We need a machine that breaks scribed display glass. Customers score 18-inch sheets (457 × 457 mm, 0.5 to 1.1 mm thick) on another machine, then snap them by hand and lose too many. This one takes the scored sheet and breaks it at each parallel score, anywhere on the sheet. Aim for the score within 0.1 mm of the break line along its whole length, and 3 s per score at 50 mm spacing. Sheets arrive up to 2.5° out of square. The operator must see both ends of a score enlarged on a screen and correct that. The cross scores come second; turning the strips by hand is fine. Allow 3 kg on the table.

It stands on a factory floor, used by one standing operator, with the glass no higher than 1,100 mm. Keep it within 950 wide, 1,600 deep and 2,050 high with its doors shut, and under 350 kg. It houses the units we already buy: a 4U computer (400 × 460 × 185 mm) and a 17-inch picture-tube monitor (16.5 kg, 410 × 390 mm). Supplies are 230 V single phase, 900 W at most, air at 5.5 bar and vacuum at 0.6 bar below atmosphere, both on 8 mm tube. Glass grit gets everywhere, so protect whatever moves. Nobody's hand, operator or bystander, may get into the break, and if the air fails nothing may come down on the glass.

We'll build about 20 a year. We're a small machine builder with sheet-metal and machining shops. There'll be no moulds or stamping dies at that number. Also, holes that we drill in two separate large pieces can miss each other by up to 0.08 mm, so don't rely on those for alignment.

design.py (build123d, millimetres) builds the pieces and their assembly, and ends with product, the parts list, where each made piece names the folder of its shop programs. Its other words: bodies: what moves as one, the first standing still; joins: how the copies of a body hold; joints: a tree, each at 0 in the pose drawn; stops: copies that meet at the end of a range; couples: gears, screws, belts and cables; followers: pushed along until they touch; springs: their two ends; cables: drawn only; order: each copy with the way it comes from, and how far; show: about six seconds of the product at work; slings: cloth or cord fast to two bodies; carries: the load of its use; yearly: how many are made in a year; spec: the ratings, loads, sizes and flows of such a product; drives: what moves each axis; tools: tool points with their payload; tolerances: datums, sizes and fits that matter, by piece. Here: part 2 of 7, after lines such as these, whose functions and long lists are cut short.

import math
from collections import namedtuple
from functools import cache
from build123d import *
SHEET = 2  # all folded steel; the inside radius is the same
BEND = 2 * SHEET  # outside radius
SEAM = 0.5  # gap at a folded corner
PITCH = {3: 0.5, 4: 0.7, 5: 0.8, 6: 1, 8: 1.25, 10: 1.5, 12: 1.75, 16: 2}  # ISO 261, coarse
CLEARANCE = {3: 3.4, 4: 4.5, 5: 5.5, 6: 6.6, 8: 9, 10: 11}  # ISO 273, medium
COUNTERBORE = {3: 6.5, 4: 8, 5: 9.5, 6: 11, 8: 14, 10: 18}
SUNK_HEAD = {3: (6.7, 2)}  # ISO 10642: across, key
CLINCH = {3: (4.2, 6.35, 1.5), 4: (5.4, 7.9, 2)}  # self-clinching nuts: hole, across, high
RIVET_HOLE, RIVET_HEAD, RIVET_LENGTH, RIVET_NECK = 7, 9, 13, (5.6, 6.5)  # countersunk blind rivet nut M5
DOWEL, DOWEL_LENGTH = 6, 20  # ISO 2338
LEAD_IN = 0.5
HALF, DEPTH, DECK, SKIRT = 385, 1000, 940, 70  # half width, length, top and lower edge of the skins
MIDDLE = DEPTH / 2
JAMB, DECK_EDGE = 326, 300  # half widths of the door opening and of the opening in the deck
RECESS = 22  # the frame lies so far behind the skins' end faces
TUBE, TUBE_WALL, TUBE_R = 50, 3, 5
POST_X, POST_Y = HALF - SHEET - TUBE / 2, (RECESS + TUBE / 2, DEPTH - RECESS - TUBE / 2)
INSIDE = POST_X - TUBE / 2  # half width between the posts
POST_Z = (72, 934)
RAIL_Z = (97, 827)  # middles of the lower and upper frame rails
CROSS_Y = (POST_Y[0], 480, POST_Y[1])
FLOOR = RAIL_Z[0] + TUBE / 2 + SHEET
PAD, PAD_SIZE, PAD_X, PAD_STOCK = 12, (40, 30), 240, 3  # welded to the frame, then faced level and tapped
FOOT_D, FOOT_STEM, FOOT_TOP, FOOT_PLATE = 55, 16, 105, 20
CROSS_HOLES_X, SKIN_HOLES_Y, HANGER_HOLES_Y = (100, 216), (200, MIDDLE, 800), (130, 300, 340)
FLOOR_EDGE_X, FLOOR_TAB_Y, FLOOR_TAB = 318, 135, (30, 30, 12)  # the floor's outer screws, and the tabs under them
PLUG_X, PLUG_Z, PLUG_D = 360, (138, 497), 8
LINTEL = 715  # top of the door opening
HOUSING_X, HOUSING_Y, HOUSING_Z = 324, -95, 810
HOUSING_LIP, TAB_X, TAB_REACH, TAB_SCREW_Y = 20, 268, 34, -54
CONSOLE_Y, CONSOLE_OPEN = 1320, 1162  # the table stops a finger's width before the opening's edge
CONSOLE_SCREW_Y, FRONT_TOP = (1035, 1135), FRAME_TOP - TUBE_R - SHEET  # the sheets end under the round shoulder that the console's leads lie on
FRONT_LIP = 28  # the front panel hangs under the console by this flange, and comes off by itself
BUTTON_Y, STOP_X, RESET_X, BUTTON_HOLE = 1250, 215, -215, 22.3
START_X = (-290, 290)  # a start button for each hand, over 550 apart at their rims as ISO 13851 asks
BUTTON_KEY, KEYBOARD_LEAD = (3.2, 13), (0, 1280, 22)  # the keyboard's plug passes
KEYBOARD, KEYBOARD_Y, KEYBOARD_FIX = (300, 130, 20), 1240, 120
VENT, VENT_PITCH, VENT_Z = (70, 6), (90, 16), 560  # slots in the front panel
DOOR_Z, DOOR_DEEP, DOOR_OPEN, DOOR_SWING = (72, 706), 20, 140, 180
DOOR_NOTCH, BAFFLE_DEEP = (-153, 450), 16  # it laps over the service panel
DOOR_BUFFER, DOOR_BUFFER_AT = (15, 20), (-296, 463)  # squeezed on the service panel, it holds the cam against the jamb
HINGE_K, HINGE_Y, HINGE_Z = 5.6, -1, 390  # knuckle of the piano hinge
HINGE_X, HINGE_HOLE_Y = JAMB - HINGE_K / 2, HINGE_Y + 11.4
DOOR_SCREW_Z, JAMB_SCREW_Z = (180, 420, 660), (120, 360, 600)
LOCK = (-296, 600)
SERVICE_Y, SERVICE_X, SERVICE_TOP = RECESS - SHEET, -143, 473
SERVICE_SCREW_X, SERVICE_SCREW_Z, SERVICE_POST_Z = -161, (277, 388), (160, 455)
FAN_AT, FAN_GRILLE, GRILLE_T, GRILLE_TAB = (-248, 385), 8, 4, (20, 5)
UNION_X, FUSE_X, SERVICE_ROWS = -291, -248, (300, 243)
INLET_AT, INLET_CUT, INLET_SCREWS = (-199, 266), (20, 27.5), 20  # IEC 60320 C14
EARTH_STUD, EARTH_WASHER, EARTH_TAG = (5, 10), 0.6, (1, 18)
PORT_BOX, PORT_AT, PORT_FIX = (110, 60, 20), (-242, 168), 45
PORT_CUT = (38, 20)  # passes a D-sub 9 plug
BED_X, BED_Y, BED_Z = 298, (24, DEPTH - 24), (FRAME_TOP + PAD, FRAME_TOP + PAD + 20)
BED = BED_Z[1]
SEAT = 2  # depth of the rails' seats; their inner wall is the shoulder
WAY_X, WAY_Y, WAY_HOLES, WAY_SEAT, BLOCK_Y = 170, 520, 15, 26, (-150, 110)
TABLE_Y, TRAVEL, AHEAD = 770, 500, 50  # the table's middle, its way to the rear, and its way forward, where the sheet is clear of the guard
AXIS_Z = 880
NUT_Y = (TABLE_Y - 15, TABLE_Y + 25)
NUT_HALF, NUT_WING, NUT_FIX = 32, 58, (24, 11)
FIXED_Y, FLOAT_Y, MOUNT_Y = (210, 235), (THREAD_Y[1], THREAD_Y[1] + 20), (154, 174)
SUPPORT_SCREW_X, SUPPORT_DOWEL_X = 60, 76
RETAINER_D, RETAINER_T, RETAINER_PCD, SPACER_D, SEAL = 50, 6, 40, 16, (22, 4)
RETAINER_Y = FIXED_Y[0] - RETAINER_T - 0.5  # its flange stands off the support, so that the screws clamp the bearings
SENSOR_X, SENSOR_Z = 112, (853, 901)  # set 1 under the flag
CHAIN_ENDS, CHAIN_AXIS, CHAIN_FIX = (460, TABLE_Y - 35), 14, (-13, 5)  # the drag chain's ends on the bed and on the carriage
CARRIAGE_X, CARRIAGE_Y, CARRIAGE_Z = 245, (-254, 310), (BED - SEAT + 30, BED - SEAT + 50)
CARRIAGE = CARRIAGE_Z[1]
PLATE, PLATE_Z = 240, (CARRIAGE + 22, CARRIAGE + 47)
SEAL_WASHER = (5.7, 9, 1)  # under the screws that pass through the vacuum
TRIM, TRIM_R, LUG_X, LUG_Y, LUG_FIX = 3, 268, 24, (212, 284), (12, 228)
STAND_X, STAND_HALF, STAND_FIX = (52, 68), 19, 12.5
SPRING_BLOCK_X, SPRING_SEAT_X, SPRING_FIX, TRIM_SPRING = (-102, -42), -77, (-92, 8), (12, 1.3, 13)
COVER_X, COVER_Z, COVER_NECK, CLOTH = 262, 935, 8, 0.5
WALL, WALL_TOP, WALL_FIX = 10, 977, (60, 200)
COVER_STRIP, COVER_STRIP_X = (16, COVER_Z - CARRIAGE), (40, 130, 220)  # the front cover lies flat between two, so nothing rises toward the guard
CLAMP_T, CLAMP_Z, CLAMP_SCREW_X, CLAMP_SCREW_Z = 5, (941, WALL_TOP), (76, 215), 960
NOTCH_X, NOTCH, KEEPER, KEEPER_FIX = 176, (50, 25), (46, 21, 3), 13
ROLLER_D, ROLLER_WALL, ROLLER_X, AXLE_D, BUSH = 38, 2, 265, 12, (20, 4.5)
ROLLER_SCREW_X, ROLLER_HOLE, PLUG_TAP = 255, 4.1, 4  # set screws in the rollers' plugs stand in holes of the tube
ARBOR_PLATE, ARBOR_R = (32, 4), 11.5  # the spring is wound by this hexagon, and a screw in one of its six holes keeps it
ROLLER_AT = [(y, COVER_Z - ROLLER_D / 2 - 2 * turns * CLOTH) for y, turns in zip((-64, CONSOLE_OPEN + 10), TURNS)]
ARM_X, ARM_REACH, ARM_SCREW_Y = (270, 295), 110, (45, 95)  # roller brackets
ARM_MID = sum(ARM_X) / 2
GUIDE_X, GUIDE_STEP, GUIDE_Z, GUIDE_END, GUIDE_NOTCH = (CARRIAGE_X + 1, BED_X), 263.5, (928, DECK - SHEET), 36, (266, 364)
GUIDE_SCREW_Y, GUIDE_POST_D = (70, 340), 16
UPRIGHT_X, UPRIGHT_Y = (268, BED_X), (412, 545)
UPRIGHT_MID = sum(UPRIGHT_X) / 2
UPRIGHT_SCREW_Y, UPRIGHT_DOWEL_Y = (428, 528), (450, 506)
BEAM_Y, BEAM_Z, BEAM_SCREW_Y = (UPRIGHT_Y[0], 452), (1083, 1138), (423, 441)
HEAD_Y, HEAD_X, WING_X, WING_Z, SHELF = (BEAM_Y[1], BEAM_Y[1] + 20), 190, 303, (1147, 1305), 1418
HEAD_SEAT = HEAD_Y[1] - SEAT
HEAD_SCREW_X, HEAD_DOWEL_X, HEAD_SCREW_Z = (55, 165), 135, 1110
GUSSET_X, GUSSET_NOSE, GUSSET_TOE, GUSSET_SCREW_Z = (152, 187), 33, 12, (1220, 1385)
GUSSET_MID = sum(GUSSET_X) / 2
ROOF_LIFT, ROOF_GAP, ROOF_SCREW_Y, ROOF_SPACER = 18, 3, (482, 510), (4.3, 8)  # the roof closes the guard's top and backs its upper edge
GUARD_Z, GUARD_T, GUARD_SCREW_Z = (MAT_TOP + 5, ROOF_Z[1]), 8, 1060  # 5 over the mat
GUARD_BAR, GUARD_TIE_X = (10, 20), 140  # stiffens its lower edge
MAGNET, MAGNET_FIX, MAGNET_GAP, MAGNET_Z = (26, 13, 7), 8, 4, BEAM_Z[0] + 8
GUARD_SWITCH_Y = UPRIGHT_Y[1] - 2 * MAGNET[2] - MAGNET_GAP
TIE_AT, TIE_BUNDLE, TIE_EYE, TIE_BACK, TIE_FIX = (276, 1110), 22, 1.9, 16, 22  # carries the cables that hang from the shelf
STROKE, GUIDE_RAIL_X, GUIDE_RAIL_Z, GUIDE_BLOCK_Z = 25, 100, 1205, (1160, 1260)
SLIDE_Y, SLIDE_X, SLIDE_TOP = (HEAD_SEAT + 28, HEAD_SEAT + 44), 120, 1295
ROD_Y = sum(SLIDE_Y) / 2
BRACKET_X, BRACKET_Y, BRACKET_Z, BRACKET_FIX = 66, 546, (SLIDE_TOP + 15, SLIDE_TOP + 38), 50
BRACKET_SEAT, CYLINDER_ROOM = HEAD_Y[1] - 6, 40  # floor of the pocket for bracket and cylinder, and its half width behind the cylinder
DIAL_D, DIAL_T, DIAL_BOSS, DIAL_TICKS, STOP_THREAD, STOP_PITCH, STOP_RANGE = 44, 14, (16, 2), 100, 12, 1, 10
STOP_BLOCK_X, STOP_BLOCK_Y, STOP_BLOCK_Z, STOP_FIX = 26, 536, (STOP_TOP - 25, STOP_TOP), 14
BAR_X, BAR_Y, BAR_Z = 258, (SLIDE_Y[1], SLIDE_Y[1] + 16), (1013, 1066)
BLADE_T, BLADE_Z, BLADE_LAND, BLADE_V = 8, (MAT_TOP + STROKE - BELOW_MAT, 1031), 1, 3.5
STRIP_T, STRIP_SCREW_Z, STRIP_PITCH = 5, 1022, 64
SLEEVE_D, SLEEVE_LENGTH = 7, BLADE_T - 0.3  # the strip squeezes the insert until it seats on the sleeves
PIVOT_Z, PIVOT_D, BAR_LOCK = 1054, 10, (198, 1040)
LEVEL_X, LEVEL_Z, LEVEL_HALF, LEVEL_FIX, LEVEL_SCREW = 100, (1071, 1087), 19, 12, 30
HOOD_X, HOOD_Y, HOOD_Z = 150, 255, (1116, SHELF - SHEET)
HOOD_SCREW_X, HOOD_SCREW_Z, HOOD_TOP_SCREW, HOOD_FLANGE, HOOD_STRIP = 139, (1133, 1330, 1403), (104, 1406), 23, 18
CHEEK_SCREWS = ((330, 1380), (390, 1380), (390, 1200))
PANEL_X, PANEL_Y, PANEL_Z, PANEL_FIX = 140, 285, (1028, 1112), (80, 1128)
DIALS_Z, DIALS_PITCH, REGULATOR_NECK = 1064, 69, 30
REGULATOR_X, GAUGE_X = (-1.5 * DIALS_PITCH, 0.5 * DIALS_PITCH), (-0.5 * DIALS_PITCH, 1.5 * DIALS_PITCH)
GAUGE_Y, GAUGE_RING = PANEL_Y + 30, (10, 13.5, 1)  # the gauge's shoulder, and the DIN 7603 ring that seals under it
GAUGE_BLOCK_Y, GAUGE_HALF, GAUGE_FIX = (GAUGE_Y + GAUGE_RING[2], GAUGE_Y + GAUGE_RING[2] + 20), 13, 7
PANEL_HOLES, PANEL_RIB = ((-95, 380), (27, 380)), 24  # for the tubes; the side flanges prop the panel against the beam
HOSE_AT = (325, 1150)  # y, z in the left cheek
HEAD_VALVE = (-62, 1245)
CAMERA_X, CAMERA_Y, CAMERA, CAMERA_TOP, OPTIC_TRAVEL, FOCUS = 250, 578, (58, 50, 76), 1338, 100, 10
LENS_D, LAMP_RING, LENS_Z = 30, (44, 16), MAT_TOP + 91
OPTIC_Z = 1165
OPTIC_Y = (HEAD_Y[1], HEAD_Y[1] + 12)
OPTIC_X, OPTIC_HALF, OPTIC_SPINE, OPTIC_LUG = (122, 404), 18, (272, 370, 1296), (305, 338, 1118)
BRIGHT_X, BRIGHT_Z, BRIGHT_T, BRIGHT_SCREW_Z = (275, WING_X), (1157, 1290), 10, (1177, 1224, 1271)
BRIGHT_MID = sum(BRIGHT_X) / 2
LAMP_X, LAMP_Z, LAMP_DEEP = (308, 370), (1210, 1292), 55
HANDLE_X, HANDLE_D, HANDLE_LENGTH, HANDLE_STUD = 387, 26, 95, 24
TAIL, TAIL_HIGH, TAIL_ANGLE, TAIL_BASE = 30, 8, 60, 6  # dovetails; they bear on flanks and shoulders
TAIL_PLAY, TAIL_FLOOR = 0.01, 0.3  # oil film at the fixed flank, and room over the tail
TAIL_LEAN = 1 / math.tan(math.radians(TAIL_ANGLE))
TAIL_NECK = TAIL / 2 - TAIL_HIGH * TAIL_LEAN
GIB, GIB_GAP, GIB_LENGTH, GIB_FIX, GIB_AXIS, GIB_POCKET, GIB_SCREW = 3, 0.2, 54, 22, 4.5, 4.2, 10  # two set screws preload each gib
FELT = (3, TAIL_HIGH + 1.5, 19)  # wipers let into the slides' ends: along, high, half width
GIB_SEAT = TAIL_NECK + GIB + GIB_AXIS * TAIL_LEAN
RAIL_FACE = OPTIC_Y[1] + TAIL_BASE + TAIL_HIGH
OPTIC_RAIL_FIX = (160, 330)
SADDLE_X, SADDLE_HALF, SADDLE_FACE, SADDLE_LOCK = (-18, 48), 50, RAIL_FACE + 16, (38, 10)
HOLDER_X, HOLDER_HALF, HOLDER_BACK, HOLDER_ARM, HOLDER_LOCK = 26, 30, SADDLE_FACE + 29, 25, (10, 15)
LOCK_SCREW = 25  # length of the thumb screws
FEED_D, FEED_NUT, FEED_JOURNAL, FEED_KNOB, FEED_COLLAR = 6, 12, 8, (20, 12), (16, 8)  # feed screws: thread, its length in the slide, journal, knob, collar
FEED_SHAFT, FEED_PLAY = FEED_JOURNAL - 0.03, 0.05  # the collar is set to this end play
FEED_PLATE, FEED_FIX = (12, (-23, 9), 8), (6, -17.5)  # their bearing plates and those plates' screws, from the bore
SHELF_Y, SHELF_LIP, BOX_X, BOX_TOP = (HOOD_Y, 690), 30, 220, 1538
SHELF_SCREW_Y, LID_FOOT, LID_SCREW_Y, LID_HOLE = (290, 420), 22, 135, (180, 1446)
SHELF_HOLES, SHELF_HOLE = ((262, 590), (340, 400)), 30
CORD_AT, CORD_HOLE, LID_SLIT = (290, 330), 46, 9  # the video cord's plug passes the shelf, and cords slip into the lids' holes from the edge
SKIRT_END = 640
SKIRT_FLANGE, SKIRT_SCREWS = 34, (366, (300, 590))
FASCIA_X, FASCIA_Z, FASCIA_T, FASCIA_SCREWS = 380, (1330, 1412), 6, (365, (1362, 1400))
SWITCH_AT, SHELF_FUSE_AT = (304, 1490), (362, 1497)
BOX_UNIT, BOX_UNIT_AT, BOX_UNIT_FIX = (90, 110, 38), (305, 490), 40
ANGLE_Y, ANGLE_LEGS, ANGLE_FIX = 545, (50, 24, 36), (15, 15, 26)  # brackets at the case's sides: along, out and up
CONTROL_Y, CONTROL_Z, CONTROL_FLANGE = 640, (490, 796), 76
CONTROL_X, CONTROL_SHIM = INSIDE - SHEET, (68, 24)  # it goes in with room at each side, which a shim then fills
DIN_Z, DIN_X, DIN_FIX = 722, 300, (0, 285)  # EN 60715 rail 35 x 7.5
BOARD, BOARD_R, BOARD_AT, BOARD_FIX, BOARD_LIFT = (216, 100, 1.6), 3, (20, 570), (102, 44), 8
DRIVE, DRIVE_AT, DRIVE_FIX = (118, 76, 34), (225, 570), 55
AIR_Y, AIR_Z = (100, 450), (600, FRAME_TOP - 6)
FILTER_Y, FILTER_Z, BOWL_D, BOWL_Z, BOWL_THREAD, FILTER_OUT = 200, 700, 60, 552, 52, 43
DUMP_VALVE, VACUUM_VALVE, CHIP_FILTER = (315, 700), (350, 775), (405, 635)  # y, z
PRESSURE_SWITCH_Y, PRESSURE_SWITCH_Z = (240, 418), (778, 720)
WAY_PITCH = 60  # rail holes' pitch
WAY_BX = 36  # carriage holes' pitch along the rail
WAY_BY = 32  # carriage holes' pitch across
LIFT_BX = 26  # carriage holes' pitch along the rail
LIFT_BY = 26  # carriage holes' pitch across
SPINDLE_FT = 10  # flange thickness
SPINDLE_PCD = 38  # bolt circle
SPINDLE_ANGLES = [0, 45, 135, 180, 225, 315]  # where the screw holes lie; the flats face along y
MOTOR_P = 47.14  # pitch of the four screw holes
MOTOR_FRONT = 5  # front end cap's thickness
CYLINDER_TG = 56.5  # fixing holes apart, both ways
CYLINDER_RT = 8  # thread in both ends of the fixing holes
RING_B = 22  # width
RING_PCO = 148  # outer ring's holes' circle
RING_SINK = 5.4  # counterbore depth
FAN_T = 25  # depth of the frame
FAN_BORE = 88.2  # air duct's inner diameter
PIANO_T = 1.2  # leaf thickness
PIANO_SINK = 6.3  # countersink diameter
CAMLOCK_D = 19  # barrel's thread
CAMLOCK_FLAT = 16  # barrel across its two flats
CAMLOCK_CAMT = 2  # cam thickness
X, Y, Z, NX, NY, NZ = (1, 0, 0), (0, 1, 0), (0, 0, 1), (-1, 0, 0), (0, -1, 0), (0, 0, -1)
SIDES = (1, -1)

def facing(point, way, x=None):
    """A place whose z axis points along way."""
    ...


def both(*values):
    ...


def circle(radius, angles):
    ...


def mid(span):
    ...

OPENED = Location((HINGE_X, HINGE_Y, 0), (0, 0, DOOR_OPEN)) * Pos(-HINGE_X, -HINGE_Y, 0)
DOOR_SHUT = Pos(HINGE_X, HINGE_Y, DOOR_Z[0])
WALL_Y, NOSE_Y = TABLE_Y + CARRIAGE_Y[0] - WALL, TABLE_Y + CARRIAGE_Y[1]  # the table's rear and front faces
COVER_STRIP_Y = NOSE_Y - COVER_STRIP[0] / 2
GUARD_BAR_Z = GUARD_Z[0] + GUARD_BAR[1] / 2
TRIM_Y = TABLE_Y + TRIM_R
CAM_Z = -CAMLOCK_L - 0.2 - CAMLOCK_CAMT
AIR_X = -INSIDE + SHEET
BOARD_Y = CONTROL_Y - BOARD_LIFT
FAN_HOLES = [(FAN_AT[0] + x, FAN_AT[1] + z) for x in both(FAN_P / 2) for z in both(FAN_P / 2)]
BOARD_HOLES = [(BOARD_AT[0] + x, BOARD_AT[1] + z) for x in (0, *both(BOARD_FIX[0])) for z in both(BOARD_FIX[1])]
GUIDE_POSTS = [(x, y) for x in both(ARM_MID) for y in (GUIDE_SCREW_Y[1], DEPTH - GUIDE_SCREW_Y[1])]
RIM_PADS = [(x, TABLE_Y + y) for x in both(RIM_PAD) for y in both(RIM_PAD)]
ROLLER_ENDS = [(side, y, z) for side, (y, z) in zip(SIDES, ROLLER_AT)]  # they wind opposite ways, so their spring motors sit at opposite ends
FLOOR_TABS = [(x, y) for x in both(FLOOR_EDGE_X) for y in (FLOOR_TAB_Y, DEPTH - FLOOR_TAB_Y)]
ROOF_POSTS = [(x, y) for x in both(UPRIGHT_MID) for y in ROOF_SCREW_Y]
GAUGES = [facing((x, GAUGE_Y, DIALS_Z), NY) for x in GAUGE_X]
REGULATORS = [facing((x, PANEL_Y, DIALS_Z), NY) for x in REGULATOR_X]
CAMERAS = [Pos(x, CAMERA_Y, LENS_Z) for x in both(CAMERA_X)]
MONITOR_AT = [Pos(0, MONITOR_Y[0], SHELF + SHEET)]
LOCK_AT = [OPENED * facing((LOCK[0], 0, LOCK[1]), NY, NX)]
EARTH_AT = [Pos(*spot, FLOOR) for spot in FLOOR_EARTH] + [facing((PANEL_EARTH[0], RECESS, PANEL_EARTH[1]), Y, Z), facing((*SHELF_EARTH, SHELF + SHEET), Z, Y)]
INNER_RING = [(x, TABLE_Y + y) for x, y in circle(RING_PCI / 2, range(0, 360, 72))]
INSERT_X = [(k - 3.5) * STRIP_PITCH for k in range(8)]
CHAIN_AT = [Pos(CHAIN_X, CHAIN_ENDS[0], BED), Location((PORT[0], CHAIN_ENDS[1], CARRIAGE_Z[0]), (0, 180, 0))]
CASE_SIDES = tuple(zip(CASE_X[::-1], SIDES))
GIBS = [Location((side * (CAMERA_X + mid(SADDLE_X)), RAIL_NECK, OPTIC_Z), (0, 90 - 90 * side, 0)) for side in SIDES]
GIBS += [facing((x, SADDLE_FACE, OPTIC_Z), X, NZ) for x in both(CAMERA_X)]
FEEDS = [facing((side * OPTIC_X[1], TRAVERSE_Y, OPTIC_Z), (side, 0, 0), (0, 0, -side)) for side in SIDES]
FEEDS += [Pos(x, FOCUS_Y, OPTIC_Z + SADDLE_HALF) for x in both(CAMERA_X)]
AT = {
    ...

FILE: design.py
    "Level nut": [Pos(x, mid(BAR_Y), LEVEL_Z[1]) for x in both(LEVEL_X)],
    "Right cheek": [Pos(GUSSET_X[0], HOOD_Y, HOOD_Z[0])],
    "Left cheek": [Pos(-GUSSET_X[0], HOOD_Y, HOOD_Z[0])],
    "Head cover": [Pos(0, HOOD_Y, HOOD_Z[0])],
    "Head cover strip": [Location((side * HOOD_SCREW_X, HOOD_Y - SHEET / 2, HOOD_Z[0]), (0, 0, 90 - 90 * side)) for side in SIDES],
    "Gauge panel": [Pos(0, PANEL_Y, PANEL_Z[1])],
    "Gauge block": [Pos(x, GAUGE_BLOCK_Y[0], DIALS_Z) for x in GAUGE_X],
    **{f"Gauge {part}": GAUGES for part in ("stem", "case", "dial", "pointer")},
    "Gauge fitting": [facing((x, GAUGE_BLOCK_Y[1], DIALS_Z), Y) for x in GAUGE_X],
    "Gauge ring": [facing((x, GAUGE_Y, DIALS_Z), Y) for x in GAUGE_X],
    "Regulator": REGULATORS,
    "Regulator nut": REGULATORS,
    "Stroke valve": [facing((HEAD_VALVE[0], HEAD_Y[0], HEAD_VALVE[1]), NY)],
    "Optics bracket": [Location((side * BRIGHT_MID, mid(OPTIC_Y), OPTIC_Z), (0, 0, 90 - 90 * side)) for side in SIDES],
    "Bracket strip": [Pos(x, HEAD_Y[0], BRIGHT_Z[0]) for x in both(BRIGHT_MID)],
    "Optics rail": [Location((side * OPTIC_X[0], OPTIC_Y[1], OPTIC_Z), (0, 90 - 90 * side, 0)) for side in SIDES],
    "Rail handle": [facing((x, OPTIC_Y[0], OPTIC_Z), NY) for x in both(HANDLE_X)],
    "Light source": [facing((x, OPTIC_Y[0], mid(LAMP_Z)), NY) for x in both(mid(LAMP_X))],
    "Saddle": [Location((side * CAMERA_X, SADDLE_FACE, OPTIC_Z), (0, 90 - 90 * side, 0)) for side in SIDES],
    "Saddle lock": [facing((side * (CAMERA_X + SADDLE_LOCK[0]), RAIL_FACE + LOCK_SCREW, OPTIC_Z + side * SADDLE_LOCK[1]), Y) for side in SIDES],
    "Lens holder": [Pos(x, CAMERA_Y, OPTIC_Z) for x in both(CAMERA_X)],
    "Focus lock": [facing((x + HOLDER_LOCK[0], SADDLE_FACE + TAIL_HIGH + LOCK_SCREW, OPTIC_Z + HOLDER_LOCK[1]), Y) for x in both(CAMERA_X)],
    "Gib": GIBS,
    "Slide felt": [place * Pos(x, 0, 0) for place, half in zip(GIBS, (mid(SADDLE_X) - SADDLE_X[0],) * 2 + (HOLDER_HALF,) * 2)
        for x in both(half - FELT[0] / 2)],
    "Feed plate": FEEDS,
    "Feed collar": [place * Pos(0, 0, -FEED_COLLAR[1] - FEED_PLAY) for place in FEEDS],
    "Traverse screw": [place * Pos(0, 0, FEED_PLATE[2]) for place in FEEDS[:2]],
    "Focus screw": [place * Pos(0, 0, FEED_PLATE[2]) for place in FEEDS[2:]],
    "Camera": CAMERAS,
    "Lens": CAMERAS,
    "Ring lamp": CAMERAS,
    "Shelf": [Pos(0, SHELF_Y[0], SHELF)],
    "Box lid": [Location((side * BOX_X, mid(SHELF_Y), SHELF + SHEET), (0, 0, 90 - 90 * side)) for side in SIDES],
    "Shelf grommet": [Pos(side * x, y, SHELF) for x, y in SHELF_HOLES for side in SIDES],
    "Cord grommet": [Pos(x, CORD_AT[1], SHELF) for x in both(CORD_AT[0])],
    "Side grommet": [facing((side * (BOX_X + SHEET), mid(SHELF_Y) + k, LID_HOLE[1]), (-side, 0, 0)) for side in SIDES
        for k in both(LID_HOLE[0])] + [facing((SHEET - GUSSET_X[0], *HOSE_AT), NX)] + [Pos(x, y, PANEL_Z[1] - SHEET) for x, y in PANEL_HOLES],
    "Right skirt": [Pos(HALF, SHELF_Y[0], SHELF)],
    "Left skirt": [Pos(-HALF, SHELF_Y[0], SHELF)],
    "Fascia": [Pos(0, SKIRT_END - SHEET, FASCIA_Z[0])],
    **{f"Lamp switch {part}": [facing((SWITCH_AT[0], SHELF_Y[0], SWITCH_AT[1]), NY, Z)] for part in ("housing", "rocker")},
    "Optics supply": [Pos(x, BOX_UNIT_AT[1], SHELF + SHEET) for x in both(BOX_UNIT_AT[0])],
    "Monitor": MONITOR_AT,
    "Monitor plugs": MONITOR_AT,
    "Upright dowel": [Pos(x, y, BED - DOWEL_LENGTH / 2) for x in both(UPRIGHT_MID) for y in UPRIGHT_DOWEL_Y],
    "Support dowel": [Pos(x, mid(y), BED - DOWEL_LENGTH / 2) for y in (FIXED_Y, FLOAT_Y, MOUNT_Y) for x in both(SUPPORT_DOWEL_X)],
    "Head dowel": [facing((x, HEAD_Y[0] - DOWEL_LENGTH / 2, HEAD_SCREW_Z), Y) for x in both(HEAD_DOWEL_X)],
}

# Screws: the standard, thread, length, what lies between the head and the tapped face, and the seats of the heads

Screws = namedtuple("Screws", "standard d length grip places")
CAP, BUTTON, SUNK, SET = "ISO4762", "ISO7380", "ISO10642", "ISO4026"


def screws(standard, d, length, grip, way, points):
    """Each point lies on the tapped face. way points to the head; "x" is outward on both sides, "-x" inward."""
    out = lambda p: {"x": (math.copysign(1, p[0]), 0, 0), "-x": (-math.copysign(1, p[0]), 0, 0)}.get(way, way)
    return Screws(standard, d, length, grip, [facing(p, out(p)) * Pos(0, 0, grip) for p in points])


HINGE_GRIP = PIANO_T + (SUNK_HEAD[3][0] - PIANO_SINK) / 2
SHUT_DOOR_SCREWS = screws(SUNK, 3, 6, HINGE_GRIP, X, [(JAMB - HINGE_K, HINGE_HOLE_Y, z) for z in DOOR_SCREW_Z])
SCREWS = {
    "Floor screw": screws(BUTTON, 5, 16, SHEET, Z, [(x, y, FLOOR - SHEET) for y in POST_Y for x in both(CROSS_HOLES_X[1], FLOOR_EDGE_X)]),
    "Floor tab screw": screws(BUTTON, 5, 12, SHEET, Z, [(x, y, FLOOR - SHEET) for x, y in FLOOR_TABS]),
    "Skin screw": screws(BUTTON, 5, 16, SHEET, "x", [(x, y, z) for z in RAIL_Z for x in both(HALF - SHEET) for y in SKIN_HOLES_Y]),
    "Rear panel screw": screws(BUTTON, 5, 16, SHEET, NY, [(x, RECESS, RAIL_Z[1]) for x in both(CROSS_HOLES_X[1])]),
    "Front panel screw": screws(BUTTON, 5, 16, SHEET, Y, [(x, DEPTH - RECESS, RAIL_Z[0]) for x in both(*CROSS_HOLES_X)]),
    "Front lip screw": screws(BUTTON, 4, 8, SHEET, NZ, [(x, DEPTH - RECESS + FRONT_LIP - 10, HOUSING_Z) for x in both(CROSS_HOLES_X[1])]),
    "Console floor screw": screws(BUTTON, 5, 16, SHEET, Y, [(x, DEPTH - RECESS, RAIL_Z[1]) for x in both(*CROSS_HOLES_X)]),
    "Console screw": screws(BUTTON, 4, 8, SHEET, Y, [(x, CONSOLE_Y - SHEET, RAIL_Z[1]) for x in both(CROSS_HOLES_X[1])]),
    "Housing screw": screws(BUTTON, 5, 12, SHEET, Z, [(x, y, DECK - SHEET) for x in both(ARM_MID) for y in (TAB_SCREW_Y, *CONSOLE_SCREW_Y)]),
    "Keyboard screw": screws(BUTTON, 4, 10, SHEET, NZ, [(x, KEYBOARD_Y, DECK) for x in both(KEYBOARD_FIX)]),
    "Jamb screw": screws(SUNK, 3, 6, HINGE_GRIP, NX, [(JAMB, HINGE_HOLE_Y, z) for z in JAMB_SCREW_Z]),
    "Door screw": SHUT_DOOR_SCREWS._replace(places=[OPENED * place for place in SHUT_DOOR_SCREWS.places]),
    "Cam screw": Screws(BUTTON, 4, 6, CAMLOCK_CAMT, [LOCK_AT[0] * facing((0, 0, CAM_Z), NZ)]),
    "Door buffer screw": Screws(BUTTON, 4, 6, SHEET, [OPENED * facing((DOOR_BUFFER_AT[0], 0, DOOR_BUFFER_AT[1]), NY)]),
    "Service post screw": screws(BUTTON, 4, 8, SHEET, Z, [(SERVICE_SCREW_X - 2, y, FLOOR) for y in (80, 100)]),
    "Service edge screw": screws(BUTTON, 4, 8, SHEET, NY, [(SERVICE_SCREW_X, RECESS, z) for z in SERVICE_SCREW_Z]),
    "Service flange screw": screws(BUTTON, 5, 16, SHEET, X, [(-INSIDE, POST_Y[0], z) for z in SERVICE_POST_Z]),
    "Fan screw": screws(BUTTON, 4, 45, 2 * GRILLE_T + SHEET + FAN_T, NY, [(x, RECESS + FAN_T + GRILLE_T, z) for x, z in FAN_HOLES]),
    "Inlet screw": screws(BUTTON, 3, 8, 3, NY, [(INLET_AT[0], SERVICE_Y, INLET_AT[1] + z) for z in both(INLET_SCREWS)]),
    "Port box screw": screws(BUTTON, 4, 8, SHEET, Y, [(PORT_AT[0] + x, SERVICE_Y, PORT_AT[1]) for x in both(PORT_FIX)]),
    "Computer screw": screws(BUTTON, 4, 8, SHEET, Z, [(x + side * ANGLE_FIX[1], ANGLE_Y + y, FLOOR) for x, side in CASE_SIDES for y in both(ANGLE_FIX[0])]),
    "Case screw": screws(BUTTON, 4, 6, SHEET, "x", [(x, ANGLE_Y + y, FLOOR + ANGLE_FIX[2]) for x, _ in CASE_SIDES for y in both(ANGLE_FIX[0])]),
    "Control plate screw": screws(CAP, 5, 20, 2 * SHEET, "-x", [(x, DEPTH - y, RAIL_Z[1]) for x in both(INSIDE) for y in HANGER_HOLES_Y[1:]]),
    "Top-hat screw": screws(BUTTON, 4, 6, 1, NY, [(x, CONTROL_Y, DIN_Z) for x in (-DIN_FIX[1], *DIN_FIX)]),
    "Drive screw": screws(CAP, 4, 8, 3, NY, [(DRIVE_AT[0] + x, CONTROL_Y, DRIVE_AT[1]) for x in both(DRIVE_FIX)]),
    "Board screw": screws(BUTTON, 3, 8, BOARD[2], NY, [(x, BOARD_Y, z) for x, z in BOARD_HOLES]),
    "Air plate screw": screws(CAP, 5, 16, SHEET, X, [(-INSIDE, y, RAIL_Z[1]) for y in HANGER_HOLES_Y]),
    "Filter screw": screws(CAP, 4, 8, 3, X, [(AIR_X, FILTER_Y + y, FILTER_Z + 40) for y in both(20)]),
    "Supply valve screw": screws(CAP, 3, 25, 18, X, [(AIR_X, y + k, z - 9) for y, z in (DUMP_VALVE, VACUUM_VALVE) for k in both(8)]),
    "Chip filter screw": screws(CAP, 4, 8, 3, X, [(AIR_X, CHIP_FILTER[0] + y, CHIP_FILTER[1]) for y in both(24)]),
    "Pressure switch screw": screws(CAP, 3, 8, 3, X, [(AIR_X, y + k, z) for y, z in zip(PRESSURE_SWITCH_Y, PRESSURE_SWITCH_Z) for k in both(19)]),
    "Bed screw": screws(CAP, 10, 20, 9, Z, [(x, y, BED_Z[0]) for y in CROSS_Y for x in both(PAD_X)]),
    "Table rail screw": screws(CAP, 5, 16, 9, Z, [(x, WAY_Y + (k - WAY_HOLES // 2) * WAY_PITCH, BED - SEAT) for x in both(WAY_X) for k in range(WAY_HOLES)]),
    "Support screw": screws(CAP, 6, 30, 19, Z, [(x, mid(y), BED) for y in (FIXED_Y, FLOAT_Y, MOUNT_Y) for x in both(SUPPORT_SCREW_X)]),
    "Retainer screw": screws(CAP, 4, 12, FIXED_Y[0] - RETAINER_Y, NY, [(x, FIXED_Y[0], AXIS_Z + z) for x, z in circle(RETAINER_PCD / 2, range(45, 360, 90))]),
    "Motor screw": screws(CAP, 5, 14, MOTOR_FRONT, NY, [(x, MOUNT_Y[0], AXIS_Z + z) for x in both(MOTOR_P / 2) for z in both(MOTOR_P / 2)]),
    "Nut screw": screws(CAP, 5, 20, SPINDLE_FT, NY, [(x, NUT_Y[0], AXIS_Z + z) for x, z in circle(SPINDLE_PCD / 2, SPINDLE_ANGLES)]),
    "Nut bracket screw": screws(CAP, 6, 22, 12, Z, [(x, mid(NUT_Y) + y, CARRIAGE_Z[0]) for x in both(NUT_FIX[0]) for y in both(NUT_FIX[1])]),
    "Table block screw": screws(CAP, 5, 16, 11, Z, [(x + i, TABLE_Y + y + j, CARRIAGE_Z[0]) for x in both(WAY_X) for y in BLOCK_Y
        for i in both(WAY_BY / 2) for j in both(WAY_BX / 2)]),
    "Flag screw": screws(CAP, 4, 20, 14, Z, [(SENSOR_X, TABLE_Y + y, CARRIAGE_Z[0]) for y in both(8)]),
    "Chain screw": Screws(BUTTON, 4, 10, 3, [place * Pos(CHAIN_FIX[0], y, 3) for place in CHAIN_AT for y in both(CHAIN_FIX[1])]),
    "End wall screw": screws(CAP, 5, 20, WALL, NY, [(x, WALL_Y + WALL, mid(CARRIAGE_Z)) for x in both(*WALL_FIX)]),
    "Outer ring screw": screws(CAP, 5, 25, RING_B - RING_SINK, Z, [(x, TABLE_Y + y, CARRIAGE) for x, y in circle(RING_PCO / 2, range(0, 360, 36))]),
    "Inner ring screw": screws(CAP, 5, 25, 15 + SEAL_WASHER[2], Z, [(x, y, PLATE_Z[0]) for x, y in INNER_RING]),
    "Rim pad screw": screws(CAP, 6, 20, 10, Z, [(x, y, CARRIAGE) for x, y in RIM_PADS]),
    "Lug screw": screws(CAP, 6, 25, 15, Z, [(x, TABLE_Y + LUG_FIX[1], PLATE_Z[0]) for x in both(LUG_FIX[0])]),
    "Stand screw": screws(CAP, 5, 30, PLATE_Z[0] - CARRIAGE, Z,
        [(mid(STAND_X), TRIM_Y + y, CARRIAGE) for y in both(STAND_FIX)] + [(SPRING_FIX[0], TRIM_Y + y, CARRIAGE) for y in both(SPRING_FIX[1])]),
    "Stem screw": screws(SET, 4, 4, 0, Z, [(mid(STAND_X), TRIM_Y, PLATE_Z[0])]),
    "Roller bracket screw": screws(CAP, 6, 40, 30, Z, [(x, y, BED) for x in both(ARM_MID) for y in (*ARM_SCREW_Y, *(DEPTH - y for y in ARM_SCREW_Y))]),
    "Roller screw": screws(SET, 4, 10, 0, Y, [(x, y + ROLLER_D / 2 - 0.3, z) for y, z in ROLLER_AT for x in both(ROLLER_SCREW_X)]),
    "Axle screw": screws(CAP, 6, 35, ARM_X[1] - ARM_X[0], "x", [(x, y, z) for y, z in ROLLER_AT for x in both(ARM_X[0])]),
    "Arbor screw": screws(CAP, 4, 30, ARM_X[1] - ARM_X[0], "x", [(side * ARM_X[0], y, z - ARBOR_R) for side, y, z in ROLLER_ENDS]),
    "Guide end screw": screws(CAP, 5, 12, 4.5, Z, [(x, y, GUIDE_Z[0]) for x in both(ARM_MID) for y in (GUIDE_SCREW_Y[0], DEPTH - GUIDE_SCREW_Y[0])]),
    "Guide post screw": screws(CAP, 5, 60, GUIDE_Z[0] - BED + 4.5, Z, [(x, y, BED) for x, y in GUIDE_POSTS]),
    "Clamp bar screw": screws(BUTTON, 5, 14, CLAMP_T + CLOTH, NY, [(x, WALL_Y, CLAMP_SCREW_Z) for x in both(*CLAMP_SCREW_X)]),
    "Cover strip screw": screws(BUTTON, 4, 16, 2 * COVER_STRIP[1] + CLOTH, Z, [(x, COVER_STRIP_Y, CARRIAGE) for x in both(*COVER_STRIP_X)]),
    "Keeper screw": screws(BUTTON, 4, 12, KEEPER[2] + CLOTH, NY, [(x + k, WALL_Y, WALL_TOP - NOTCH[1] / 2) for x in both(NOTCH_X) for k in both(KEEPER_FIX)]),
    "Upright screw": screws(CAP, 8, 35, BED - BED_Z[0], NZ, [(x, y, BED) for x in both(UPRIGHT_MID) for y in UPRIGHT_SCREW_Y]),
    "Beam screw": screws(CAP, 8, 60, 46, Z, [(x, y, BEAM_Z[0]) for x in both(UPRIGHT_MID) for y in BEAM_SCREW_Y]),
    "Head plate screw": screws(CAP, 8, 25, 11, Y, [(x, HEAD_Y[0], HEAD_SCREW_Z) for x in both(*HEAD_SCREW_X)]),
    "Gusset screw": screws(CAP, 8, 25, 11, Y, [(x, HEAD_Y[0], z) for x in both(GUSSET_MID) for z in GUSSET_SCREW_Z]),
    "Guard screw": screws(BUTTON, 5, 16, GUARD_T, Y, [(x, UPRIGHT_Y[1], GUARD_SCREW_Z) for x in both(UPRIGHT_MID)]),
    "Guard bar screw": screws(BUTTON, 5, 30, GUARD_T + GUARD_BAR[0], Y, [(x, UPRIGHT_Y[1], GUARD_BAR_Z) for x in both(UPRIGHT_MID)]),
    "Guard tie screw": screws(BUTTON, 4, 16, GUARD_BAR[0], Y, [(x, UPRIGHT_Y[1] + GUARD_T, GUARD_BAR_Z) for x in (0, *both(GUARD_TIE_X))]),
    "Roof screw": screws(BUTTON, 4, 30, ROOF_LIFT + SHEET, Z, [(x, y, BEAM_Z[0]) for x, y in ROOF_POSTS]),
    "Depth guard screw": screws(BUTTON, 5, 16, GUARD_T, Y, [(x, BRACKET_Y, mid(BRACKET_Z)) for x in both(BRACKET_FIX)]),
    "Guard switch screw": screws(CAP, 3, 20, 13, Z, [(UPRIGHT_MID + x, GUARD_SWITCH_Y, BEAM_Z[0]) for x in both(MAGNET_FIX)]),
    "Magnet screw": screws(BUTTON, 3, 14, MAGNET[2], NY, [(UPRIGHT_MID + x, UPRIGHT_Y[1], MAGNET_Z) for x in both(MAGNET_FIX)]),

    "Tie screw": screws(BUTTON, 5, 10, TIE_EYE, NY, [(TIE_AT[0] - TIE_FIX, BEAM_Y[0], TIE_AT[1])]),
    "Head rail screw": screws(CAP, 4, 16, 9.7, Y, [(x, HEAD_SEAT, GUIDE_RAIL_Z + z) for x in both(GUIDE_RAIL_X) for z in both(WAY_PITCH / 2, 1.5 * WAY_PITCH)]),
    "Head block screw": screws(CAP, 4, 14, 10, Y, [(x + i, SLIDE_Y[0], z + k) for x in both(GUIDE_RAIL_X) for z in GUIDE_BLOCK_Z for i in both(LIFT_BY / 2)
        for k in both(LIFT_BX / 2)]),
    "Cylinder bracket screw": screws(CAP, 8, 30, BRACKET_SEAT - HEAD_Y[0], NY, [(x, BRACKET_SEAT, mid(BRACKET_Z)) for x in both(BRACKET_FIX)]),
    "Cylinder screw": screws(CAP, CYLINDER_RT, 25, 13, NZ, [(x, ROD_Y + y, BRACKET_Z[1]) for x in both(CYLINDER_TG / 2) for y in both(CYLINDER_TG / 2)]),
    "Stop block screw": screws(CAP, 8, 30, HEAD_SEAT - HEAD_Y[0], NY, [(x, HEAD_SEAT, mid(STOP_BLOCK_Z)) for x in both(STOP_FIX)]),
    "Depth end screw": screws(CAP, 5, 8, 1.2, NZ, [(0, ROD_Y, STOP_BLOCK_Z[0] - STOP_RANGE)]),
    "Bar lock screw": screws(CAP, 6, 30, SLIDE_Y[1] - SLIDE_Y[0] + 1.6, NY, [(x, BAR_Y[0], BAR_LOCK[1]) for x in both(BAR_LOCK[0])]),
    "Insert screw": screws(CAP, 4, 20, STRIP_T + SLEEVE_LENGTH, Y, [(x, BAR_Y[1] - BLADE_T, STRIP_SCREW_Z) for x in INSERT_X]),
    "Level block screw": screws(CAP, 5, 25, BAR_Y[1] - BAR_Y[0], Y, [(x + k, BAR_Y[0], mid(LEVEL_Z)) for x in both(LEVEL_X) for k in both(LEVEL_FIX)]),
    "Level screw": screws(SET, 5, LEVEL_SCREW, BAR_Z[1] + LEVEL_SCREW - LEVEL_Z[1], Z, [(x, mid(BAR_Y), LEVEL_Z[1]) for x in both(LEVEL_X)]),
    "Cheek screw": screws(BUTTON, 5, 10, SHEET, "-x", [(x, y, z) for x in both(GUSSET_X[0]) for y, z in CHEEK_SCREWS]),
    "Head cover screw": screws(BUTTON, 4, 8, SHEET, NY, [(x, HOOD_Y + SHEET, HOOD_TOP_SCREW[1]) for x in both(HOOD_TOP_SCREW[0])]),
    "Head strip screw": screws(BUTTON, 4, 10, 2 * SHEET, NY, [(x, HOOD_Y + SHEET, z) for x in both(HOOD_SCREW_X) for z in HOOD_SCREW_Z]),
    "Gauge panel screw": screws(BUTTON, 5, 10, SHEET, NY, [(x, BEAM_Y[0], PANEL_FIX[1]) for x in (0, *both(PANEL_FIX[0]))]),
    "Gauge block screw": screws(BUTTON, 4, 10, SHEET, Z, [(x + k, mid(GAUGE_BLOCK_Y), PANEL_Z[1] - SHEET) for x in GAUGE_X for k in both(GAUGE_FIX)]),
    "Stroke valve screw": screws(CAP, 3, 25, 18, NY, [(HEAD_VALVE[0] + x, HEAD_Y[0], HEAD_VALVE[1] - 9) for x in both(8)]),
    "Strip screw": screws(CAP, 8, 40, BRIGHT_T + HEAD_Y[1] - HEAD_Y[0], NY, [(x, OPTIC_Y[0], z) for x in both(BRIGHT_MID) for z in BRIGHT_SCREW_Z]),
    "Light source screw": screws(CAP, 4, 20, OPTIC_Y[1] - OPTIC_Y[0], Y, [(x, OPTIC_Y[0], mid(LAMP_Z) + z) for x in both(mid(LAMP_X)) for z in both(25)]),
    "Optics rail screw": screws(CAP, 5, 16, 8, Y, [(x, OPTIC_Y[1], OPTIC_Z) for x in both(*OPTIC_RAIL_FIX)]),
    "Saddle stop": screws(CAP, 4, 8, 0, Y, [(x, RAIL_FACE, OPTIC_Z) for x in both(CAMERA_X + SADDLE_X[0] - OPTIC_TRAVEL - 3.5, CAMERA_X + SADDLE_X[1] + 3.5)]),
    "Focus stop": screws(CAP, 4, 8, 0, Y, [(x, SADDLE_FACE + TAIL_HIGH, OPTIC_Z + z) for x in both(CAMERA_X) for z in both(HOLDER_HALF + FOCUS + 3.5)]),
    "Gib screw": Screws(SET, 4, GIB_SCREW, 0, [place * facing((x, GIB_AXIS, -GIB_SEAT - GIB_SCREW), NZ) for place in GIBS for x in both(GIB_FIX)]),
    "Feed plate screw": Screws(CAP, 4, 16, FEED_PLATE[2], [place * Pos(x, FEED_FIX[1], FEED_PLATE[2]) for place in FEEDS for x in both(FEED_FIX[0])]),
    "Collar screw": Screws(SET, 4, 4, 0, [place * facing((FEED_SHAFT / 2 + 4, 0, FEED_COLLAR[1] / 2), X) for place in AT["Feed collar"]]),
    "Lens screw": screws(SET, 5, 8, 0, Y, [(x, CAMERA_Y + LENS_D / 2 + 8, OPTIC_Z - HOLDER_HALF + HOLDER_ARM / 2) for x in both(CAMERA_X)]),
    "Shelf screw": screws(BUTTON, 6, 12, SHEET, Z, [(x, y, SHELF) for x in both(GUSSET_MID) for y in SHELF_SCREW_Y]),
    "Lid screw": screws(BUTTON, 4, 8, SHEET, Z, [(x, mid(SHELF_Y) + y, SHELF + SHEET) for x in both(BOX_X - 13) for y in both(LID_SCREW_Y)]),
    "Skirt screw": screws(BUTTON, 4, 8, SHEET, NZ, [(x, y, SHELF) for x in both(SKIRT_SCREWS[0]) for y in SKIRT_SCREWS[1]]),
    "Fascia screw": screws(BUTTON, 4, 8, SHEET, Y, [(x, SKIRT_END - SHEET, z) for x in both(FASCIA_SCREWS[0]) for z in FASCIA_SCREWS[1]]),
    "Supply screw": screws(BUTTON, 4, 6, SHEET, NZ, [(x, BOX_UNIT_AT[1] + y, SHELF + SHEET) for x in both(BOX_UNIT_AT[0]) for y in both(BOX_UNIT_FIX)]),
}
AT |= {name: kind.places for name, kind in SCREWS.items()}


def each(*names):
    """Copies by name: all of a piece, or those numbered after a colon."""
    found = []
    for name, _, numbers in (name.partition(":") for name in names):
        found += [f"{name}-{k}" for k in numbers.split() or range(1, len(AT[name]) + 1)]
    return found


# Tube and sheet are too thin for a thread: these screws go into nuts that are set in the pieces named
RIVETED = {"Floor screw": ["Cross rail:1 3"], "Skin screw": ["Side rail"], "Rear panel screw": ["Cross rail:4"], "Front panel screw": ["Cross rail:3"],
    "Console floor screw": ["Cross rail:6"], "Service flange screw": ["Post:1"], "Control plate screw": ["Side rail:3 4"], "Air plate screw": ["Side rail:4"]}
CLINCHED = {
    **dict.fromkeys(("Service post screw", "Computer screw"), ["Floor"]),
    **dict.fromkeys(("Top-hat screw", "Drive screw"), ["Control plate"]),
    **dict.fromkeys(("Filter screw", "Supply valve screw", "Chip filter screw", "Pressure switch screw"), ["Air plate"]),
    **dict.fromkeys(("Lid screw", "Skirt screw"), ["Shelf"]),
    "Jamb screw": ["Side skin:1"],
    "Door screw": ["Door"],
    **dict.fromkeys(("Console screw", "Front lip screw"), ["Console floor"]),
    "Service edge screw": ["Service post"],
    "Inlet screw": ["Service panel"],
    **dict.fromkeys(("Head cover screw", "Head strip screw"), ["Right cheek", "Left cheek"]),
}
SET_IN = {f"Earth stud:{k}": host for k, host in enumerate(each("Floor", "Floor", "Service panel", "Shelf"), 1)}  # each nut and stud, and the copy that it is set in
NUTS = {}  # the nuts of each kind of screw
for name, hosts in (RIVETED | CLINCHED).items():
    kind, hosts = SCREWS[name], each(*hosts)
    nut, seat = ("Rivet nut", Pos(0, 0, -kind.grip)) if name in RIVETED else (f"Clinch nut M{kind.d}", facing((0, 0, -kind.grip - SHEET), NZ))
    for k, place in enumerate(kind.places):
        AT.setdefault(nut, []).append(place * seat)
        SET_IN[f"{nut}:{len(AT[nut])}"] = hosts[k * len(hosts) // len(kind.places)]
        NUTS[name] = NUTS.get(name, f"{nut}:") + f" {len(AT[nut])}"


# Features. Inside datum(name) they are dimensioned from the machine's datums, and the piece keeps its own origin.

CUT = Mode.SUBTRACT
LOW, HIGH = (Align.CENTER, Align.CENTER, Align.MIN), (Align.CENTER, Align.CENTER, Align.MAX)
ACROSS = {"x": "yz", "y": "xz", "z": "xy"}


def datum(name):
    return Locations(AT[name][0].inverse())


def about(middle, size):
    return middle - size / 2, middle + size / 2


def sym(half):
    return -half, half


def block(x, y, z, mode=Mode.ADD):
    with Locations((mid(x), mid(y), mid(z))):
        Box(*(abs(b - a) for a, b in (x, y, z)), mode=mode)


def prism(axis, span, outline, mode=Mode.ADD):
    """An outline across the axis, extruded over span. A corner's third number is its radius."""
    plane = {"x": Plane.YZ.offset(min(span)), "y": Plane.XZ.offset(-max(span)), "z": Plane.XY.offset(min(span))}[axis]
    with BuildPart() as solid:
        with BuildSketch(plane) as sketch:
            Polygon(*[corner[:2] for corner in outline], align=None)
            for u, v, radius in (corner for corner in outline if len(corner) > 2 and corner[2]):
                fillet(sketch.vertices().sort_by_distance((u, v, 0))[0], radius)
        extrude(amount=abs(span[1] - span[0]), dir=plane.z_dir)
    add(solid.part, mode=mode)


def rounded(u, v, radius):
    return [(u[0], v[0], radius), (u[1], v[0], radius), (u[1], v[1], radius), (u[0], v[1], radius)]


def mirrored(half):
    """An outline from its right half."""
    return [*half, *[(-corner[0], *corner[1:]) for corner in reversed(half)]]


def rod(axis, span, d, points, mode=Mode.ADD):
    way = {"x": X, "y": Y, "z": Z}[axis]
    spots = [dict(zip(ACROSS[axis] + axis, (*point, mid(span)))) for point in points]
    with Locations(*[facing((spot["x"], spot["y"], spot["z"]), way) for spot in spots]):
        Cylinder(d / 2, abs(span[1] - span[0]), mode=mode)


def turned(profile, mode=Mode.ADD):
    """A profile of (diameter, z), revolved about z."""
    with BuildPart() as solid:
        with BuildSketch(Plane.XZ):
            Polygon(*[(d / 2, z) for d, z in profile], align=None)
        revolve(axis=Axis.Z)
    add(solid.part, mode=mode)


def hexagon(flats, span, mode=Mode.ADD):
    prism("z", span, circle(flats / math.sqrt(3), range(0, 360, 60)), mode)


def folded(axis, span, path, thick=SHEET, inside=SHEET):
    """Sheet bent square along path, which is its outside at the first bend."""
    ways = [(Vector(b) - Vector(a)).normalized() for a, b in zip(path, path[1:])]
    turns = [round(a.cross(b).Z) for a, b in zip(ways, ways[1:])]
    normals = [Vector(-way.Y, way.X) * turns[0] * thick for way in ways]
    shifts = [normals[0], *(a + b for a, b in zip(normals, normals[1:])), normals[-1]]
    outer = [0, *(inside + thick * (turn == turns[0]) for turn in turns), 0]
    inner = [0, *(inside + thick * (turn != turns[0]) for turn in turns), 0]
    back = [(u + shift.X, v + shift.Y, radius) for (u, v), shift, radius in zip(path, shifts, inner)]
    prism(axis, span, [(*point, radius) for point, radius in zip(path, outer)] + back[::-1])


def tray(axis, face, way, u, v, u_walls=(0, 0), v_walls=(0, 0)):
    """Sheet with its outside at face and walls of those heights at the ends of u and v. The u walls close the corners."""
    spans = dict(zip(ACROSS[axis], (u, v)))
    walls = dict(zip(ACROSS[axis], (u_walls, v_walls)))
    inset = lambda k, by: (spans[k][0] + by * bool(walls[k][0]), spans[k][1] - by * bool(walls[k][1]))
    block(**{axis: (face, face + way * SHEET)}, **{k: inset(k, BEND) for k in spans})
    for k, along, gap in ((*ACROSS[axis], 0), (*ACROSS[axis][::-1], SHEET + SEAM)):
        for edge, inward, high in zip(spans[k], SIDES, walls[k]):
            if high:
                path = [{k: edge + inward * 2 * BEND, axis: face}, {k: edge, axis: face}, {k: edge, axis: face + way * high}]
                folded(along, inset(along, BEND), [tuple(point[a] for a in ACROSS[along]) for point in path])
                block(**{k: (edge, edge + inward * SHEET), along: inset(along, gap), axis: (face + way * BEND, face + way * high)})


def tap(places, d, depth, pitch=None):
    """Tapped holes under places, drilled three pitches deeper."""
    pitch = pitch or PITCH[d]
    with Locations(*places):
        Cylinder(d / 2, depth, align=HIGH, mode=CUT)
        Cylinder(round(d - pitch, 1) / 2, depth + 3 * pitch, align=HIGH, mode=CUT)


def tapped(*names, through=0):
    """The threads for those screws: two pitches past their tips, or through so much."""
    for kind in (SCREWS[name] for name in names):
        tap([place * Pos(0, 0, -kind.grip) for place in kind.places], kind.d, through or math.ceil(kind.length - kind.grip + 2 * PITCH[kind.d]))


def cleared(*names, sunk=0, d=0):
    """Clearance holes for those screws, with counterbores if the heads are sunk."""
    for kind in (SCREWS[name] for name in names):
        with Locations(*kind.places):
            Cylinder((d or CLEARANCE[kind.d]) / 2, kind.grip, align=HIGH, mode=CUT)
            if sunk:
                Cylinder(COUNTERBORE[kind.d] / 2, sunk, align=LOW, mode=CUT)


def clinched(*kinds):
    """Holes in the sheet for the self-clinching nuts of those screws."""
    for kind in (SCREWS.get(kind) if isinstance(kind, str) else kind for kind in kinds):
        with Locations(*[place * Pos(0, 0, -kind.grip) for place in kind.places]):
            Cylinder(CLINCH[kind.d][0] / 2, SHEET, align=HIGH, mode=CUT)


def earthed():
    """Holes in the sheet for the earth studs."""
    with Locations(*EARTH_AT):
        Cylinder(EARTH_STUD[0] / 2, SHEET, align=HIGH, mode=CUT)


def riveted(places):
    """Countersunk holes in the tube's wall for rivet nuts."""
    with Locations(*places):
        Cylinder(RIVET_HOLE / 2, TUBE_WALL, align=HIGH, mode=CUT)
        Cone(RIVET_HOLE / 2, RIVET_HEAD / 2, (RIVET_HEAD - RIVET_HOLE) / 2, align=HIGH, mode=CUT)


def doweled(*names, through=0):
    """Reamed holes, 3 deeper than the dowels at each end."""
    with Locations(*[place * Pos(0, 0, DOWEL_LENGTH / 2) for name in names for place in AT[name]]):
        Cylinder(DOWEL / 2, 2 * through or DOWEL_LENGTH + 6, mode=CUT)


def bored(place, d, depth):
    """A seat under place, with its lead-in."""
    with Locations(place):
        Cylinder(d / 2, depth, align=HIGH, mode=CUT)
        Cone(d / 2, d / 2 + LEAD_IN, LEAD_IN, align=HIGH, mode=CUT)


def dovetail(face, middle, slot=False):
    """The section of a dovetail that rises from face, or of the slot for it and its gib, as (height, across)."""
    high, neck = TAIL_HIGH + slot * TAIL_FLOOR, TAIL_NECK + slot * TAIL_PLAY
    low = middle - TAIL_NECK - slot * (GIB + GIB_GAP)
    return [(face, low), (face + high, low - high * TAIL_LEAN), (face + high, middle + neck + high * TAIL_LEAN), (face, middle + neck)]


def felted(places):
    """Pockets in a slide's ends for its felts."""
    with Locations(*places):
        Box(FELT[0], FELT[1], 2 * FELT[2], align=(Align.CENTER, Align.MIN, Align.CENTER), mode=CUT)


# Cabinet


def tube(axis, span):
    prism(axis, span, rounded(sym(TUBE / 2), sym(TUBE / 2), TUBE_R))
    prism(axis, span, rounded(sym(TUBE / 2 - TUBE_WALL), sym(TUBE / 2 - TUBE_WALL), TUBE_R - TUBE_WALL), CUT)


def make_post():
    with BuildPart() as post:
        tube("z", (0, POST_Z[1] - POST_Z[0]))
        riveted([facing((TUBE / 2, 0, z - POST_Z[0]), X) for z in SERVICE_POST_Z])
    return post.part


def make_side_rail():
    with BuildPart() as rail:
        tube("y", sym(MIDDLE - RECESS - TUBE))
        riveted([facing((TUBE / 2, y - MIDDLE, 0), X) for y in SKIN_HOLES_Y])
        riveted([facing((-TUBE / 2, y, 0), NX) for y in both(*(MIDDLE - y for y in HANGER_HOLES_Y))])
    return rail.part


def make_cross_rail():
    with BuildPart() as rail:
        tube("x", sym(INSIDE))
        riveted([Pos(x, 0, TUBE / 2) for x in both(CROSS_HOLES_X[1], FLOOR_EDGE_X)] + [facing((x, TUBE / 2, 0), Y) for x in both(*CROSS_HOLES_X)])
    return rail.part


def make_foot_plate():
    with BuildPart() as plate:
        Box(TUBE, TUBE, FOOT_PLATE, align=LOW)
        tap([Pos(0, 0, FOOT_PLATE)], FOOT_STEM, FOOT_PLATE)
    return plate.part


def make_bed_pad():
    with BuildPart() as pad:
        Box(*PAD_SIZE, PAD, align=LOW)
        tap([Pos(0, 0, PAD)], 10, PAD)
    return pad.part


def make_floor_tab():
    with BuildPart() as tab:
        Box(*FLOOR_TAB, align=LOW)
        tap([Pos(0, 0, FLOOR_TAB[2])], 5, FLOOR_TAB[2])
    return tab.part


def make_floor():
    with BuildPart() as floor, datum("Floor"):
        prism("z", (FLOOR - SHEET, FLOOR), rounded(sym(INSIDE - 1), (RECESS, DEPTH - RECESS), 3))
        cleared("Floor screw", "Floor tab screw", d=7)
        clinched("Service post screw", "Computer screw")
        earthed()
    return floor.part


def make_side_skin():
    with BuildPart() as skin, datum("Side skin"):
        end = HALF - JAMB - 2 * BEND
        tray("x", HALF, -1, (0, DEPTH), (SKIRT, DECK), (end, end), (0, HALF - DECK_EDGE))
        for y, way in ((0, 1), (DEPTH, -1)):  # the jambs
            folded("z", (SKIRT, DECK - 2 * BEND), [(JAMB + 2 * BEND, y), (JAMB, y), (JAMB, y + way * (SERVICE_Y - 0.5))])
            block((JAMB + BEND + SHEET, JAMB + 2 * BEND), (y, y + way * SHEET), (DECK - 2 * BEND, DECK))
            rod("y", (y, y + way * SHEET), PLUG_D, [(PLUG_X, z) for z in PLUG_Z], CUT)
        cleared("Skin screw", d=7)
        clinched("Jamb screw")
    return skin.part


def make_rear_panel():  # its screws lie behind the rear housing; with it off, the controls are open to the rear
    with BuildPart() as panel, datum("Rear panel"):
        step = HOUSING_Z + SHEET
        folded("x", sym(JAMB - 1), [(SERVICE_Y, LINTEL), (0, LINTEL), (0, step), (SERVICE_Y, step), (SERVICE_Y, FRONT_TOP)])
        cleared("Rear panel screw", d=7)
    return panel.part


def make_front_panel():  # six screws outside free it, and with it the computer's front
    with BuildPart() as panel, datum("Front panel"):
        y = (DEPTH - RECESS, DEPTH - RECESS + SHEET)
        folded("x", sym(JAMB - 1), [(y[0], POST_Z[0]), (y[0], HOUSING_Z), (y[0] + FRONT_LIP, HOUSING_Z)])
        with Locations(facing((0, mid(y), VENT_Z), Y)), GridLocations(*VENT_PITCH, 5, 6):
            Box(*VENT, SHEET, mode=CUT)
        cleared("Front panel screw", "Front lip screw", d=6.6)
    return panel.part


def make_rear_housing():
    with BuildPart() as housing, datum("Rear housing"):
        deep, top = -HOUSING_Y - 0.5, (DECK - SHEET, DECK)
        tray("y", HOUSING_Y, 1, sym(HOUSING_X), (HOUSING_Z, DECK), (deep, deep), (deep, deep))
        block(sym(DECK_EDGE - 0.5), (HOUSING_Y + HOUSING_LIP, TAB_REACH), top)  # the corner tabs
        block(sym(TAB_X), (HOUSING_Y + HOUSING_LIP, TAB_REACH), top, CUT)
        cleared("Housing screw", d=6.6)
    return housing.part


def make_console():
    with BuildPart() as console, datum("Console"):
        high, top = DECK - HOUSING_Z, (DECK - SHEET, DECK)
        tray("z", DECK, -1, sym(HOUSING_X), (DEPTH + 0.5, CONSOLE_Y), (high, high), (0, high))
        block(sym(DECK_EDGE - 0.5), (DEPTH - TAB_REACH, CONSOLE_OPEN), top)
        block(sym(TAB_X), (DEPTH - TAB_REACH, CONSOLE_OPEN), top, CUT)
        rod("z", top, BUTTON_HOLE, [(x, BUTTON_Y) for x in (STOP_X, RESET_X, *START_X)], CUT)
        for x in (RESET_X, *START_X):  # notches for the buttons' keys
            block(about(x, BUTTON_KEY[0]), (BUTTON_Y, BUTTON_Y + BUTTON_KEY[1]), top, CUT)
        rod("z", top, KEYBOARD_LEAD[2], [KEYBOARD_LEAD[:2]], CUT)
        cleared("Housing screw", "Console screw", "Keyboard screw")
    return console.part


def make_console_floor():
    with BuildPart() as floor, datum("Console floor"):
        rear, front = DEPTH - RECESS, CONSOLE_Y - SHEET
        folded("x", sym(HOUSING_X - BEND), [(rear, FRONT_TOP), (rear, HOUSING_Z), (front, HOUSING_Z), (front, FRONT_TOP)])
        cleared("Console floor screw")
        clinched("Console screw", "Front lip screw")
    return floor.part


def make_door():
    with BuildPart() as door, Locations(DOOR_SHUT.inverse()):
        walls = (DOOR_DEEP, DOOR_DEEP)
        tray("y", 0, 1, (3 - JAMB, JAMB - HINGE_K), DOOR_Z, walls, walls)
        block((-JAMB, DOOR_NOTCH[0]), (0, DOOR_DEEP), (DOOR_Z[0], DOOR_NOTCH[1]), CUT)
        rod("y", (0, SHEET), CAMLOCK_D + 0.2, [LOCK], CUT)
        for side in SIDES:  # flats keep the lock from turning
            block(about(LOCK[0], CAMLOCK_D), (0, SHEET), (LOCK[1] + side * (CAMLOCK_FLAT / 2 + 0.1), LOCK[1] + side * CAMLOCK_D))
        rod("y", (0, SHEET), CLEARANCE[4], [DOOR_BUFFER_AT], CUT)
        clinched(SHUT_DOOR_SCREWS)
    return door.part


def make_door_baffle():  # welded on edge along the door's notch
    with BuildPart() as baffle, Locations(DOOR_SHUT.inverse()):
        x, z = (edge + SHEET for edge in DOOR_NOTCH)
        folded("y", (SHEET, SHEET + BAFFLE_DEEP), [(3 - JAMB + BEND, z), (x, z), (x, DOOR_Z[0] + BEND)])
    return baffle.part


def make_service_panel():
    with BuildPart() as panel, datum("Service panel"):
        face = (SERVICE_Y, RECESS)
        folded("z", (FLOOR, SERVICE_TOP), [(SERVICE_X, SERVICE_Y), (-INSIDE, SERVICE_Y), (-INSIDE, POST_Y[0] + 15)])
        rod("y", face, FAN_BORE, [FAN_AT], CUT)
        rod("y", face, 13.5, [(UNION_X, z) for z in SERVICE_ROWS], CUT)
        rod("y", face, 12.3, [(FUSE_X, z) for z in SERVICE_ROWS], CUT)
        prism("y", face, rounded(about(PORT_AT[0], PORT_CUT[0]), about(PORT_AT[1], PORT_CUT[1]), 5), CUT)
        prism("y", face, rounded(about(INLET_AT[0], INLET_CUT[0]), about(INLET_AT[1], INLET_CUT[1]), 1), CUT)
        cleared("Fan screw", "Port box screw", "Service edge screw", "Service flange screw")
        clinched("Inlet screw")
        earthed()
    return panel.part


def make_service_post():
    with BuildPart() as post, datum("Service post"):
        tray("x", SERVICE_X, -1, (RECESS, RECESS + 90), (FLOOR, SERVICE_TOP), (32, 0), (32, 0))
        clinched("Service edge screw")
        cleared("Service post screw")
    return post.part


def make_computer_bracket():
    with BuildPart() as bracket:
        long, out, up = ANGLE_LEGS
        folded("y", sym(long / 2), [(0, up), (0, 0), (out, 0)])
        with datum("Computer bracket"):
            cleared("Computer screw", "Case screw", d=5.5)
    return bracket.part


def make_control_plate():
    with BuildPart() as plate, datum("Control plate"):
        front = CONTROL_Y + CONTROL_FLANGE
        folded("z", CONTROL_Z, [(-CONTROL_X, front), (-CONTROL_X, CONTROL_Y), (CONTROL_X, CONTROL_Y), (CONTROL_X, front)])
        for side in SIDES:  # ears that reach up to the side rails
            block((side * CONTROL_X, side * (CONTROL_X - SHEET)), (CONTROL_Y + 2 * BEND, front), (CONTROL_Z[1], AIR_Z[1]))
        rod("y", (CONTROL_Y, CONTROL_Y + SHEET), 4.2, BOARD_HOLES, CUT)
        cleared("Control plate screw", d=6.6)
        clinched("Top-hat screw", "Drive screw")
    return plate.part


def make_control_shim():
    with BuildPart() as shim:
        prism("z", (0, SHEET), rounded(sym(CONTROL_SHIM[0] / 2), sym(CONTROL_SHIM[1] / 2), 3))
        with datum("Control shim"):
            cleared("Control plate screw", d=6.6)
    return shim.part


def make_air_plate():
    with BuildPart() as plate, datum("Air plate"):
        folded("z", AIR_Z, [(20 - INSIDE, AIR_Y[0]), (-INSIDE, AIR_Y[0]), (-INSIDE, AIR_Y[1]), (20 - INSIDE, AIR_Y[1])])
        cleared("Air plate screw")
        clinched("Filter screw", "Supply valve screw", "Chip filter screw", "Pressure switch screw")
    return plate.part
